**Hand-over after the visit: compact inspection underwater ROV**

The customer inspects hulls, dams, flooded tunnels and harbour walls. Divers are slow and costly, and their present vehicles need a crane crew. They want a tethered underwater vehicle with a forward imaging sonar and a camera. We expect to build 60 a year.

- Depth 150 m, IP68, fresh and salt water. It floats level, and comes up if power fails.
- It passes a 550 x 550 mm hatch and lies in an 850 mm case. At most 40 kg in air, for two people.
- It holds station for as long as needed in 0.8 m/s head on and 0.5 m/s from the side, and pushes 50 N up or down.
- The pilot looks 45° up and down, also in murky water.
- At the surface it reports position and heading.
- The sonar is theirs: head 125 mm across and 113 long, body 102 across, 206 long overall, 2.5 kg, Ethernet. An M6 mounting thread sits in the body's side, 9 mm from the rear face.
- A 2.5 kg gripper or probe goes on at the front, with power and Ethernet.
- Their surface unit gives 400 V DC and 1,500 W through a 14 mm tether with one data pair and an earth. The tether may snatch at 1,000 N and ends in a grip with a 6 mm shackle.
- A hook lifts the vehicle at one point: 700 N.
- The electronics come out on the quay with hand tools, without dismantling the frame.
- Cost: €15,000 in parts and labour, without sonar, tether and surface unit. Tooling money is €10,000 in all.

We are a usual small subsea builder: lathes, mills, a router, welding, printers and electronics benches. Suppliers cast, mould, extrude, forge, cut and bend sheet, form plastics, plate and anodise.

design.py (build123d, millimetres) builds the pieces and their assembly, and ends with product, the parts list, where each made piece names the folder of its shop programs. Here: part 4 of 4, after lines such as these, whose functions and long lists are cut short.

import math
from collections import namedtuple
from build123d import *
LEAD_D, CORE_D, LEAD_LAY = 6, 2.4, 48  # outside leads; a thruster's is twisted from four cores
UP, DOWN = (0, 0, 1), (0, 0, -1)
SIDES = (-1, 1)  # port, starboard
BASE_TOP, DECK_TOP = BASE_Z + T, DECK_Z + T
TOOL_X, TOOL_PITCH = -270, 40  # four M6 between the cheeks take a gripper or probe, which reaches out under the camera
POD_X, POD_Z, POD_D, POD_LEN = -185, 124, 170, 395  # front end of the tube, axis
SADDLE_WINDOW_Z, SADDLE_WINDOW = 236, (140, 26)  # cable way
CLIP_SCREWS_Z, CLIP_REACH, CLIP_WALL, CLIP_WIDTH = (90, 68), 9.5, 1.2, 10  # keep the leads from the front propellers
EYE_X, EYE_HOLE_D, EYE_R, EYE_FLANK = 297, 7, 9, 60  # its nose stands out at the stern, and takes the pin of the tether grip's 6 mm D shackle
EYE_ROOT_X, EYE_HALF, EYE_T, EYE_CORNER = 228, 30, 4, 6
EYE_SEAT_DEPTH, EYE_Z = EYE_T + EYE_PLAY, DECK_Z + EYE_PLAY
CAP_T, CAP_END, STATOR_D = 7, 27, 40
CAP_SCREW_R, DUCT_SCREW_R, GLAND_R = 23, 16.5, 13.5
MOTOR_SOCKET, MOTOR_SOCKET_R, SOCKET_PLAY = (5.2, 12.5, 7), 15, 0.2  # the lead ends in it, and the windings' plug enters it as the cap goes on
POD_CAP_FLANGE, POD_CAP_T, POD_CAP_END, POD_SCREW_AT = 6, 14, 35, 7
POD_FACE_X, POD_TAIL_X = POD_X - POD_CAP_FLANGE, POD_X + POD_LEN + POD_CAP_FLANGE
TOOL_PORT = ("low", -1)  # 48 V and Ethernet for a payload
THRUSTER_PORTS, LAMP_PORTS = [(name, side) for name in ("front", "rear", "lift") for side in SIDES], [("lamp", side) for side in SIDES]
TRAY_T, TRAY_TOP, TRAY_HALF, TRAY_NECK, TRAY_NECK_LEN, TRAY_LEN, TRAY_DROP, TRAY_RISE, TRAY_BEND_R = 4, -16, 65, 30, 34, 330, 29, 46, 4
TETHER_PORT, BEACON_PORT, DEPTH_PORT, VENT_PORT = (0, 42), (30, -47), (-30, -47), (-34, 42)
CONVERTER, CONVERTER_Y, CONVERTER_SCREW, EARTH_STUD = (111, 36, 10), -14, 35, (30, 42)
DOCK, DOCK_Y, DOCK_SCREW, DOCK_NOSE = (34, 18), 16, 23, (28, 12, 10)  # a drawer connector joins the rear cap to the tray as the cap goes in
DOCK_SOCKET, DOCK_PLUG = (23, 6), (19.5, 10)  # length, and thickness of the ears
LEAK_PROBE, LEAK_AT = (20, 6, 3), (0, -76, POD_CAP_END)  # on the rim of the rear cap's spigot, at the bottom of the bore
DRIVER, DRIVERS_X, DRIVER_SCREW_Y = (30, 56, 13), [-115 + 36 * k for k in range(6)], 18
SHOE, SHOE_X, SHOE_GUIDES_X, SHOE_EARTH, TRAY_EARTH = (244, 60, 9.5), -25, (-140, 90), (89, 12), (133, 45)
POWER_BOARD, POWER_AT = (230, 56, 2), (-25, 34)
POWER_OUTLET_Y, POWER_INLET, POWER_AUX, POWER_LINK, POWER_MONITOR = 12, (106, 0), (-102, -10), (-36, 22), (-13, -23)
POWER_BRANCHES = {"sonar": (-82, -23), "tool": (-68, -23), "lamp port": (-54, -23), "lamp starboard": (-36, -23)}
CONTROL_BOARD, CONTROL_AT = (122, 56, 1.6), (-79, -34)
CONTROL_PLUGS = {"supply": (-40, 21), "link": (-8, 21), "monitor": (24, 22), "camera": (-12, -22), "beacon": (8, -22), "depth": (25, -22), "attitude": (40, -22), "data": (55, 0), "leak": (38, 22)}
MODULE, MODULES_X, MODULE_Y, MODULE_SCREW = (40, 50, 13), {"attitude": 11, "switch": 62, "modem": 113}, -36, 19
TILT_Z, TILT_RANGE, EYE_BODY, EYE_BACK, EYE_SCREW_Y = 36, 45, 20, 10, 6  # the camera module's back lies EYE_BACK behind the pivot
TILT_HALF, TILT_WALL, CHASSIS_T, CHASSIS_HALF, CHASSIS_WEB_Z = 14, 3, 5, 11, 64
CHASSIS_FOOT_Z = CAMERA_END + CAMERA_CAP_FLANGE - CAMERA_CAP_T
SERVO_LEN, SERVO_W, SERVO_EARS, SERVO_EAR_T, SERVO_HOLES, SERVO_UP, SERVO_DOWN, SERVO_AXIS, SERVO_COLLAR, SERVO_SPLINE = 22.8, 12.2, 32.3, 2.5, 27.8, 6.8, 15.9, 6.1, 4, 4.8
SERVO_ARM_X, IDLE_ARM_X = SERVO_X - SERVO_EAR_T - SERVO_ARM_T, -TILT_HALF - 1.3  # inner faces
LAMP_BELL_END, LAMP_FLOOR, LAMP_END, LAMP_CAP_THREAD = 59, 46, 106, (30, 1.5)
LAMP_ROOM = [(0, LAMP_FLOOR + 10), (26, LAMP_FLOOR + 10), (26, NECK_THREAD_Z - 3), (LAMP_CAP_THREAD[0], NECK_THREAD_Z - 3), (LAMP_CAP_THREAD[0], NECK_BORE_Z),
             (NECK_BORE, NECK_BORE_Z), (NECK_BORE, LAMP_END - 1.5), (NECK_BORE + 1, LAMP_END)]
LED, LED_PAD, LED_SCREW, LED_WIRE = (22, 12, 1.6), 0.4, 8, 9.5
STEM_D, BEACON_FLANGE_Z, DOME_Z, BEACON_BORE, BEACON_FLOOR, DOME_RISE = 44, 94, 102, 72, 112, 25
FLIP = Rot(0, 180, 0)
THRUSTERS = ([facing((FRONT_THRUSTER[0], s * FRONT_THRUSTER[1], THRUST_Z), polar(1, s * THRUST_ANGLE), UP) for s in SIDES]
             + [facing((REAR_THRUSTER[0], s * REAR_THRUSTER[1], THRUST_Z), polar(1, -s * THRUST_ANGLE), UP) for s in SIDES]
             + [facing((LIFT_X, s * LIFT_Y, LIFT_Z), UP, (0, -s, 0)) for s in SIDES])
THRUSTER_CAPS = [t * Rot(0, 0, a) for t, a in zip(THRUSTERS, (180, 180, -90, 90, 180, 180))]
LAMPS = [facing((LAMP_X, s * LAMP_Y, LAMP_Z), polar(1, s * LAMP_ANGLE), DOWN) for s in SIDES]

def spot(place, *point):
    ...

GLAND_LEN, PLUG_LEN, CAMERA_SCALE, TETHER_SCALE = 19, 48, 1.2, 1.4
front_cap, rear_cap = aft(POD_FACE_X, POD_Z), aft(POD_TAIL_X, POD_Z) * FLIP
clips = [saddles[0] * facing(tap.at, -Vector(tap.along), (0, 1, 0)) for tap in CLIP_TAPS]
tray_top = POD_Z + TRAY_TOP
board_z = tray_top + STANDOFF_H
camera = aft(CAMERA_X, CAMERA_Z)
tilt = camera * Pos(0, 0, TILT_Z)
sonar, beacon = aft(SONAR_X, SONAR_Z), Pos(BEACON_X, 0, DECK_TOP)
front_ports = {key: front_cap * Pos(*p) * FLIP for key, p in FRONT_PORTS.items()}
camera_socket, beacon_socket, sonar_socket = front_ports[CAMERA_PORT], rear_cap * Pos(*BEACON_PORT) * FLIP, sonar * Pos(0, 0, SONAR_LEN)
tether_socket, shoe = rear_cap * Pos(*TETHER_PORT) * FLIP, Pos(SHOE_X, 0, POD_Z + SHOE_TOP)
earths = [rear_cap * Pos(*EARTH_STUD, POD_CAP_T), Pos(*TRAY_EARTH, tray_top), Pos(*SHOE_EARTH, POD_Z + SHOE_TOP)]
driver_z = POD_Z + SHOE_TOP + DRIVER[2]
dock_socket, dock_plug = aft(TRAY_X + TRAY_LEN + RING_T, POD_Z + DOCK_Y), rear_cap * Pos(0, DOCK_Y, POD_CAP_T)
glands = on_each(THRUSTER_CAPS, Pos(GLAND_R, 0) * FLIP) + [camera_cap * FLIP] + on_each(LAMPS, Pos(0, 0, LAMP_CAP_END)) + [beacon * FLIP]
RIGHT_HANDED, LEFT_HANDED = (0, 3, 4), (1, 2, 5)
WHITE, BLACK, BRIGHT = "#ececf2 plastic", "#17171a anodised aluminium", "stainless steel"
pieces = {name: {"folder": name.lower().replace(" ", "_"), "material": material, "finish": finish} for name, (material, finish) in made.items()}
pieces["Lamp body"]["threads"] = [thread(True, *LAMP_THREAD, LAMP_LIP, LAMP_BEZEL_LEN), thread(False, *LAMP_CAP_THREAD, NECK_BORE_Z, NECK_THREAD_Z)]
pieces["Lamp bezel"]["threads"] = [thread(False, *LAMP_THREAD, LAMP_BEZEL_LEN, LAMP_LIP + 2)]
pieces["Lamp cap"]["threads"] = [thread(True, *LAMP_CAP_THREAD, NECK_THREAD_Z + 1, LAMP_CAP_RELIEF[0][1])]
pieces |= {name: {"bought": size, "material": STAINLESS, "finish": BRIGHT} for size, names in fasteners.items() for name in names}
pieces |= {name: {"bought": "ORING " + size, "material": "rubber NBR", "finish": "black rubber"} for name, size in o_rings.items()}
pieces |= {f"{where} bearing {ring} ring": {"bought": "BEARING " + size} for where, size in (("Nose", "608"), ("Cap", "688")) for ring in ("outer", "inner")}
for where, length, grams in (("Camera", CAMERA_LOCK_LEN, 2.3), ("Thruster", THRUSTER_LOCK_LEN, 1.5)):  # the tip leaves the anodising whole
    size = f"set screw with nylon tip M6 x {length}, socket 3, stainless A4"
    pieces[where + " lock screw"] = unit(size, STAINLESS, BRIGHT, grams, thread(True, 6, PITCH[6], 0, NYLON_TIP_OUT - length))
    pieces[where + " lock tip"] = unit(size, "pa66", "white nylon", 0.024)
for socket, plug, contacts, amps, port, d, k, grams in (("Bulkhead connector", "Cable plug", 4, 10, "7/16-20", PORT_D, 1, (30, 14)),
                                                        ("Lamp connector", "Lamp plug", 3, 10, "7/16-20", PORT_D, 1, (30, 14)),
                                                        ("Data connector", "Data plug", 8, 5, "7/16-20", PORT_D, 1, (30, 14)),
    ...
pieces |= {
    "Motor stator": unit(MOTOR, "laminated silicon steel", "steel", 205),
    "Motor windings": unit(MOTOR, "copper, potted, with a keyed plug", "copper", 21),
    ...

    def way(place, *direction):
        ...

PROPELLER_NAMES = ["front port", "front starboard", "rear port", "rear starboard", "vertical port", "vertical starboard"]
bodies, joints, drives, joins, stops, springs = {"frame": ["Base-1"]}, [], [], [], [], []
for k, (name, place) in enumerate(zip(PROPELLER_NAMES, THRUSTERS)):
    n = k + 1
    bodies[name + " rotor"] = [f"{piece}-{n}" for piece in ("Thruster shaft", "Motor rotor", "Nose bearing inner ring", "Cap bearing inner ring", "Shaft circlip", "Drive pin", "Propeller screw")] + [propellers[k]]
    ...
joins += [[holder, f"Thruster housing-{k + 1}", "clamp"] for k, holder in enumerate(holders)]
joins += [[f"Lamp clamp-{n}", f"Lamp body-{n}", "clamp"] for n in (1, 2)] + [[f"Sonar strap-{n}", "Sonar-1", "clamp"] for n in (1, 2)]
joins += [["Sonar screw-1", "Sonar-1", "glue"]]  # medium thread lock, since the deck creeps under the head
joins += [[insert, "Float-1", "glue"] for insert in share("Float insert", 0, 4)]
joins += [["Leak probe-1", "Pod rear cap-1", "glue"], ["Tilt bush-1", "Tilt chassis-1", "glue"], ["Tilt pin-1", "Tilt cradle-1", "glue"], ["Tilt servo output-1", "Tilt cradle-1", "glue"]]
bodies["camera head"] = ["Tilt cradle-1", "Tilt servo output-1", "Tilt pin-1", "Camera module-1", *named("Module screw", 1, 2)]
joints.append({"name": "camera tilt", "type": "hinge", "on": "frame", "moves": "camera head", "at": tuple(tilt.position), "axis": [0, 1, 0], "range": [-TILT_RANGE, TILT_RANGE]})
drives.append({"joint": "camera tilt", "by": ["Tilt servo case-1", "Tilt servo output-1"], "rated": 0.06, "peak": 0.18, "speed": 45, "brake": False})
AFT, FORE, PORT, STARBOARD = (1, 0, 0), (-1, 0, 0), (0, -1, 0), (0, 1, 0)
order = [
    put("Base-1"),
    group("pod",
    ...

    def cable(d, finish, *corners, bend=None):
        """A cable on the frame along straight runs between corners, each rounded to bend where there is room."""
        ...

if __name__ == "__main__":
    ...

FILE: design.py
    def twisted(*corners, bend=None):
        """A thruster's outside lead: three phases and the bonding core, laid round each other."""
        knots = [(Vector(at), Vector(along)) for _, at, along in cable(LEAD_D, GREEN, *corners, bend=bend)["through"]]
        path = Wire([Edge.make_spline([a, b], [into_a, into_b]) for (a, into_a), (b, into_b) in zip(knots, knots[1:])])
        steps, radius = round(4 * path.length / LEAD_LAY), (LEAD_D - CORE_D) / 2
        cores, out = [{"d": CORE_D, "finish": finish, "through": []} for finish in (GREEN, "white plastic", GREEN, RUBBER)], Vector(1, 1, 1)
        for k in range(steps + 1):
            at, along = path @ (k / steps), path % (k / steps)
            for core in cores:
                out = along.cross(out).normalized()
                heading = (along + along.cross(out) * (2 * math.pi * radius / LEAD_LAY)).normalized()
                core["through"].append(["frame", [round(v, 2) for v in at + out * radius], [round(v, 3) for v in heading]])
            out = along.cross(out)  # a quarter turn a step
        return cores

    def mirrored(side, *corners):
        return [(x, side * y, z) for x, y, z in corners]

    def into(place, reach=24, k=1):
        """The last corner of an outside lead, and its end in a plug."""
        return [spot(place, 0, 0, PLUG_LEN * k + reach), spot(place, 0, 0, PLUG_LEN * k)]

    def pigtail(place, reach=16):
        """The inner end of a bulkhead fitting, and the first corner of its lead."""
        return [spot(place, 0, 0, -POD_CAP_T), spot(place, 0, 0, -POD_CAP_T - reach)]

    def motor_lead(k, reach):
        return [spot(glands[k], 0, 0, GLAND_LEN), spot(glands[k], 0, 0, GLAND_LEN + reach)]

    def clipped(clip, x):
        """The ends of a straight run forward through a clip."""
        _, y, z = spot(clip, CLIP_REACH, 0, LEAD_D / 2 + CLIP_WALL)
        return [(x, y, z), (POD_FACE_X - PLUG_LEN - 24, y, z)]

    def drop(point, high):
        """Comes down on a socket from that height."""
        return [(*point[:2], high), point]

    def power(x, y):
        return (POWER_AT[0] + x, POWER_AT[1] + y, board_z + POWER_BOARD[2])

    def control(name):
        return (CONTROL_AT[0] + CONTROL_PLUGS[name][0], CONTROL_AT[1] + CONTROL_PLUGS[name][1], board_z + CONTROL_BOARD[2])

    def module(name, dx=0, dy=0):
        return (MODULES_X[name] + dx, MODULE_Y + dy, tray_top + MODULE[2])

    def docked(x, y):
        """On top of the dock's socket, so far from the tray ring."""
        return spot(dock_socket, y, DOCK[1] / 2, x)

    def hop(d, finish, a, b, high):
        return cable(d, finish, *drop(a, high)[::-1], *drop(b, high))

    # Supply rails
    #   400 V DC, 4 A: surface unit, through its stop button, contactor and ground-fault trip -> tether -> tether connector -> bus converter; it never leaves the rear cap's recess
    #   Earth, all dry: the tether's third core -> stud on the rear cap -> dock -> stud on the tray, which is screwed to a bare seat on the front cap -> stud on the heat shoe -> the tube's bare bore
    #   48 V, 31 A: bus converter -> dock -> power board (XT60, plus at its square end) -> shunt -> a fuse and a plug for each of
    #     six thruster drivers (10 A; they draw 4.2 A, 10 A peak), sonar (1 A; 0.5 A), two lamps behind their dimmers (0.5 A; 0.3 A), tool port (2 A) and controller board (1.5 A; 0.4 A);
    #     the controller reads the shunt and eases the throttles from 28 A on, and a diode and a capacitor carry its rails through 25 ms of a dip
    #   12 V, 0.5 A, twice: controller board -> Ethernet switch and tether modem (0.33 A); camera module and video encoder (0.25 A)
    #   5 V, 0.5 A, twice: controller board -> its processor, attitude sensor and depth sensor (0.1 A); tilt servo and beacon (0.3 A, limited when it stalls)
    #     Only the second rail of each kind goes out into the water, and both bear a lasting short.
    #     Leads with 12 V end in JST XH plugs (data 4 pins, camera 5); the 5 V and signal leads end in JST PH, which don't fit these sockets.
    # Wet-mate contacts: thruster 4 (three phases, bond); lamp 3 (48 V, return, bond); sonar and tool 8, wired alike (48 V, return, two Ethernet pairs, bond);
    #   camera 10 (12 V, 5 V, return, tilt, two Ethernet pairs, bond); beacon 4, on the rear cap, out of the others' reach (5 V, return, serial, bond).
    # Each motor: driver -> pigtail -> bulkhead connector -> lead, potted in its penetrator -> socket in the cap -> windings; rotor position from back-EMF; no brakes.
    #   Each driver is set to its motor's rating: 10 A peak, 4.2 A lasting, time constant 20 s; it shuts a fouled thruster off until its throttle is centred.
    # Throttle pulses: controller board -> link cable -> power board -> third core of each driver's lead; they stop when the data link drops.
    # Tilt servo: pulse and 5 V from the controller board, in the camera's lead. Sonar, video and tool: Ethernet switch -> modem -> dock -> tether pair.
    # Bonding: one more core in each outside lead joins its housing to the pod, so that the anode guards them all; it ends on the penetrator's body, in a lamp under an LED screw.
    GREEN, RUBBER = "#5f9a78 plastic", "black rubber"
    pull_z = EYE_Z + EYE_T / 2
    bight = [(470, 185, 215), (600, 0, 164)]  # between plug and grip the tether lies slack, so that the eye takes all its pull
    cables = [cable(14, "#e8c84a plastic", *into(tether_socket, 58, TETHER_SCALE)[::-1], *bight, (740, 0, 118), (1060, 0, 7), (1160, 0, 7), bend=400),
              cable(3, BRIGHT, (EYE_X + EYE_R + 0.5, 0, pull_z), (660, 0, 152))]
    for k, s in enumerate(SIDES):
        cables += [
            *twisted(*motor_lead(k, 16), *into(front_ports["front", s], 51)),
            *twisted(*motor_lead(2 + k, 27), *mirrored(s, (68, 180, 146), (55, 122, 152), (-20, 112, 135)), *clipped(clips[2 * k], -90), *into(front_ports["rear", s]), bend=30),
            *twisted(*motor_lead(4 + k, 42), *mirrored(s, (-35, 128, 122)), *clipped(clips[2 * k + 1], -110), *into(front_ports["lift", s]), bend=30),
            cable(LEAD_D, RUBBER, spot(LAMPS[k], 0, 0, 72), spot(glands[7 + k], 0, 0, GLAND_LEN)),
            cable(LEAD_D + 2, RUBBER, spot(glands[7 + k], 0, 0, GLAND_LEN), spot(glands[7 + k], 0, 0, GLAND_LEN + 24), *mirrored(s, (16, 200, 62), (20, 182, 165), (-70, 140, 222), (-125, 55, SADDLE_WINDOW_Z + 5), (-263, 18, SADDLE_WINDOW_Z + 5)),
                  *into(front_ports["lamp", s]), bend=55),  # in a chafe sleeve
            cable(2, "red plastic", spot(LAMPS[k], 0, 0, 72), spot(LAMPS[k], 0, 0, 68), spot(LAMPS[k], 0, LED_WIRE, LAMP_ROOM[0][1] + 3), spot(LAMPS[k], 0, LED_WIRE, LAMP_FLOOR - 1)),
            cable(2, "red plastic", *pigtail(front_ports["lamp", s]), *drop(power(*POWER_BRANCHES["lamp starboard" if k else "lamp port"]), 162 + 4 * k)),
        ]
    for k, (x, key) in enumerate(zip(DRIVERS_X, THRUSTER_PORTS)):
        y, low = key[1] * (6 + 3 * (k // 2)), driver_z + 14 + 4 * (k // 2)
        first, turn = pigtail(front_ports[key], 18)
        rise = [] if key[0] == "lift" else [(turn[0], turn[1] * 0.85, low + 8)]
        cables += [cable(LEAD_D, GREEN, spot(THRUSTER_CAPS[k], GLAND_R, 0, CAP_END - MOTOR_SOCKET[2]), spot(glands[k], 0, 0, GLAND_LEN)),
                   cable(3, GREEN, first, turn, *rise, (-130, y, low), (x, y, low), (x, y, driver_z)),
                   cable(3, "red plastic", *drop(power(x - POWER_AT[0], POWER_OUTLET_Y), 140)[::-1], (x, TRAY_HALF + 6, 140), (x, TRAY_HALF + 6, 100), (x, 42, driver_z - 4), (x, DRIVER[1] / 2, driver_z - 4))]
    converter_z, plug_x, plug_z = POD_Z + CONVERTER_Y + CONVERTER[1] / 2, POD_TAIL_X - POD_CAP_T - DOCK_PLUG[0] + 4, POD_Z + DOCK_Y
    converter_x, depth_socket = POD_TAIL_X - POD_CAP_T - CONVERTER[2] / 2, rear_cap * Pos(*DEPTH_PORT) * FLIP
    plug_top, plug_under, HEAVY = plug_z + DOCK[1] / 2, plug_z - DOCK[1] / 2, (("red plastic", -1), (RUBBER, 1))  # 4 mm2 each
    EARTH = "green and yellow plastic"
    cables += [
        cable(LEAD_D, RUBBER, *into(sonar_socket, 26)[::-1], (-68, 20, SADDLE_WINDOW_Z - 6), (-263, 38, SADDLE_WINDOW_Z - 6), (-266, 32, 170), *into(front_ports["sonar", 0], 27)),
        cable(LEAD_D, RUBBER, spot(camera, 0, 0, CHASSIS_FOOT_Z - 10), spot(glands[6], 0, 0, GLAND_LEN + 22), (-257, -30, 140), (-290, -32, 108), (-395, -32, 113), (-395, 18, 113), (-310, 20, 42),
              *into(camera_socket, 14, CAMERA_SCALE)),
        cable(LEAD_D, RUBBER, spot(beacon, 0, 0, BEACON_FLOOR), spot(glands[9], 0, 0, GLAND_LEN + 32), (290, -38, 222), *into(beacon_socket, 26)),
        # on the rear cap
        cable(4, "orange plastic", *pigtail(tether_socket, 14), (plug_x + 2, -48, 158), (converter_x, -48, 143), (converter_x, -48, converter_z)),
        cable(2, EARTH, *pigtail(tether_socket, 9), spot(earths[0], -16, 0, 9), spot(earths[0], -12, 0, 1.2), spot(earths[0], -3.8, 0, 1.2)),
        cable(2, EARTH, spot(earths[0], 0, -3.8, 1.2), spot(earths[0], -4, -10, 1.2), *drop((plug_x + 6, -12, plug_top), plug_top + 7)),
        cable(2, "blue plastic", *pigtail(tether_socket, 17), (plug_x - 1.5, 0, plug_top)),
        *[cable(4.5, finish, *drop((converter_x + 2.4 * s, 50, converter_z), plug_z + 3)[::-1], (converter_x + 2.4 * s, DOCK_SCREW + 5, plug_z + 3)) for finish, s in HEAVY],
        cable(2, RUBBER, *pigtail(beacon_socket, 15), (plug_x, -10, plug_under - 14), (plug_x, -10, plug_under)),
        cable(2, "yellow plastic", *pigtail(depth_socket, 15), (plug_x, 10, plug_under - 14), (plug_x, 10, plug_under)),
        cable(1.5, "white plastic", *[spot(rear_cap * Pos(*LEAK_AT), 0, up, LEAK_PROBE[2] / 2) for up in (LEAK_PROBE[1] / 2, 30)], (plug_x, 0, plug_under - 24), (plug_x, 0, plug_under)),
        # from the dock over the tray
        *[cable(4.5, finish, *drop(docked(18, 8 + 3.6 * s), 170)[::-1], (120, POWER_AT[1] + 3.6 * s, 170), *drop(power(POWER_INLET[0], POWER_INLET[1] + 3.6 * s), 170)) for finish, s in HEAVY],
        cable(2, EARTH, *drop(docked(9, 14), 158)[::-1], (TRAY_EARTH[0], 26, 158), spot(earths[1], 0, -16, 1.2), spot(earths[1], 0, -3.8, 1.2)),
        cable(2, EARTH, spot(earths[1], 0, 3.8, 1.2), spot(earths[1], 0, 26, 1.2), spot(earths[1], -6, 26, -14), spot(earths[2], 26, 20, 8), spot(earths[2], 14, 0, 1.2), spot(earths[2], 3.8, 0, 1.2)),
        hop(2, "blue plastic", docked(9, -14), module("modem", 10), 158),
        hop(2, RUBBER, docked(13, -10), control("beacon"), 162),
        hop(2, "yellow plastic", docked(17, -6), control("depth"), 166),
        hop(1.5, "white plastic", docked(9, -2), control("leak"), 158),
        # from the front cap
        cable(2, "blue plastic", *pigtail(front_ports["sonar", 0]), (-140, -4, 168), *drop(module("switch", -12, 6), 168)),
        cable(2, "red plastic", *pigtail(front_ports["sonar", 0], 10), (-160, 8, 146), *drop(power(*POWER_BRANCHES["sonar"]), 146)),
        cable(2, "blue plastic", *pigtail(camera_socket, 12), (-160, 40, 80), (-152, 36, 160), (-120, 4, 172), *drop(module("switch", -4, 6), 172)),
        cable(2, "red plastic", *pigtail(camera_socket, 10), (-164, 38, 84), (-155, 34, 152), *drop(control("camera"), 160)),
        cable(2, "blue plastic", *pigtail(front_ports[TOOL_PORT], 12), (-160, -44, 80), (-150, -44, 160), (-120, -10, 176), *drop(module("switch", 4, 6), 176)),
        cable(2, "red plastic", *pigtail(front_ports[TOOL_PORT], 10), (-164, -41, 84), (-153, -41, 152), *drop(power(*POWER_BRANCHES["tool"]), 152)),
        hop(1.5, "grey plastic", power(*POWER_MONITOR), control("monitor"), 134),
        hop(3, "red plastic", power(*POWER_AUX), control("supply"), 146),
        hop(1.5, "grey plastic", power(*POWER_LINK), control("link"), 140),
        hop(2, "grey plastic", control("attitude"), module("attitude"), 142),
        hop(2, "grey plastic", control("data"), module("switch", -12, -6), 146),
        hop(2, "blue plastic", module("switch", 10), module("modem", -10), 138),
        cable(2, RUBBER, spot(camera, 0, 0, CHASSIS_FOOT_Z - 10), spot(camera, 0, 0, 112), spot(camera, 0, 16, 104), spot(camera, IDLE_ARM_X - CHASSIS_T, 16, 104)),
        cable(1.2, "red plastic", spot(camera, 0, 0, CHASSIS_FOOT_Z - 10), spot(camera, 0, 0, 116), spot(camera, 8, 15, 104), spot(camera, 32, 15, 70), spot(camera, 32, 15, 34), spot(camera, 32, SERVO_W / 2, 34)),
        cable(1.2, RUBBER, spot(camera, 0, 0, CHASSIS_WEB_Z), spot(camera, 0, 0, 80), spot(camera, 0, -16, 90), spot(camera, IDLE_ARM_X - CHASSIS_T, -16, 90)),
    ]
    cables[-1]["through"].insert(0, ["camera head", spot(tilt, 0, 0, EYE_BACK), list(AFT)])

    def run(turns, tilt):
        """Each propeller's turns so far, counted forward when it blows aft or up; a right-handed one then turns against its axis."""
        angles = [360 * t * (-1 if k in RIGHT_HANDED else 1) for k, t in enumerate(turns)]
        return {"move": dict(zip(PROPELLER_NAMES, angles)) | {"camera tilt": tilt}, "seconds": 1.5}

    THRUST = 53  # N in a burst: 180 ahead, 105 sideways, and 75 up or down through the deck; the rated torque gives four fifths of it for good
    product = {
        "name": "Compact inspection ROV",
        "yearly": 60,
        "pieces": pieces,
        "bodies": bodies,
        "joins": joins,
        "joints": joints,
        "stops": stops,
        "springs": springs,
        "drives": drives,
        "tools": [{"on": "Base-1", "at": [TOOL_X, 0, BASE_TOP], "payload_kg": 2.5}],
        "balances": True,  # it swims; surge, sway, heave and yaw come from the propellers and have no joints
        "cables": cables,
        "order": order,
        "show": [{"light": True, "seconds": 0.5},
                 run((0, 0, 0, 0, 3, 3), -TILT_RANGE),
                 run((3, 3, 3, 3, 4, 4), 0),
                 run((6, 0, 6, 0, 5, 5), TILT_RANGE),
                 run((9, 3, 9, 3, 2, 2), 0)],
        "spec": {"size": [772, 485, 477], "grams": 32240, "volts": 400, "watts": 1500, "ip": 68,
                 "loads": [{"on": "Hoop-1", "newtons": 700, "way": list(UP)}, {"on": "Tether eye-1", "newtons": 1000, "way": list(AFT), "at": [EYE_X, 0, pull_z]}]
                 + [{"on": f"Thruster housing-{k + 1}", "newtons": THRUST, "way": way(THRUSTERS[k], *DOWN)} for k in (0, 4)]},
    }
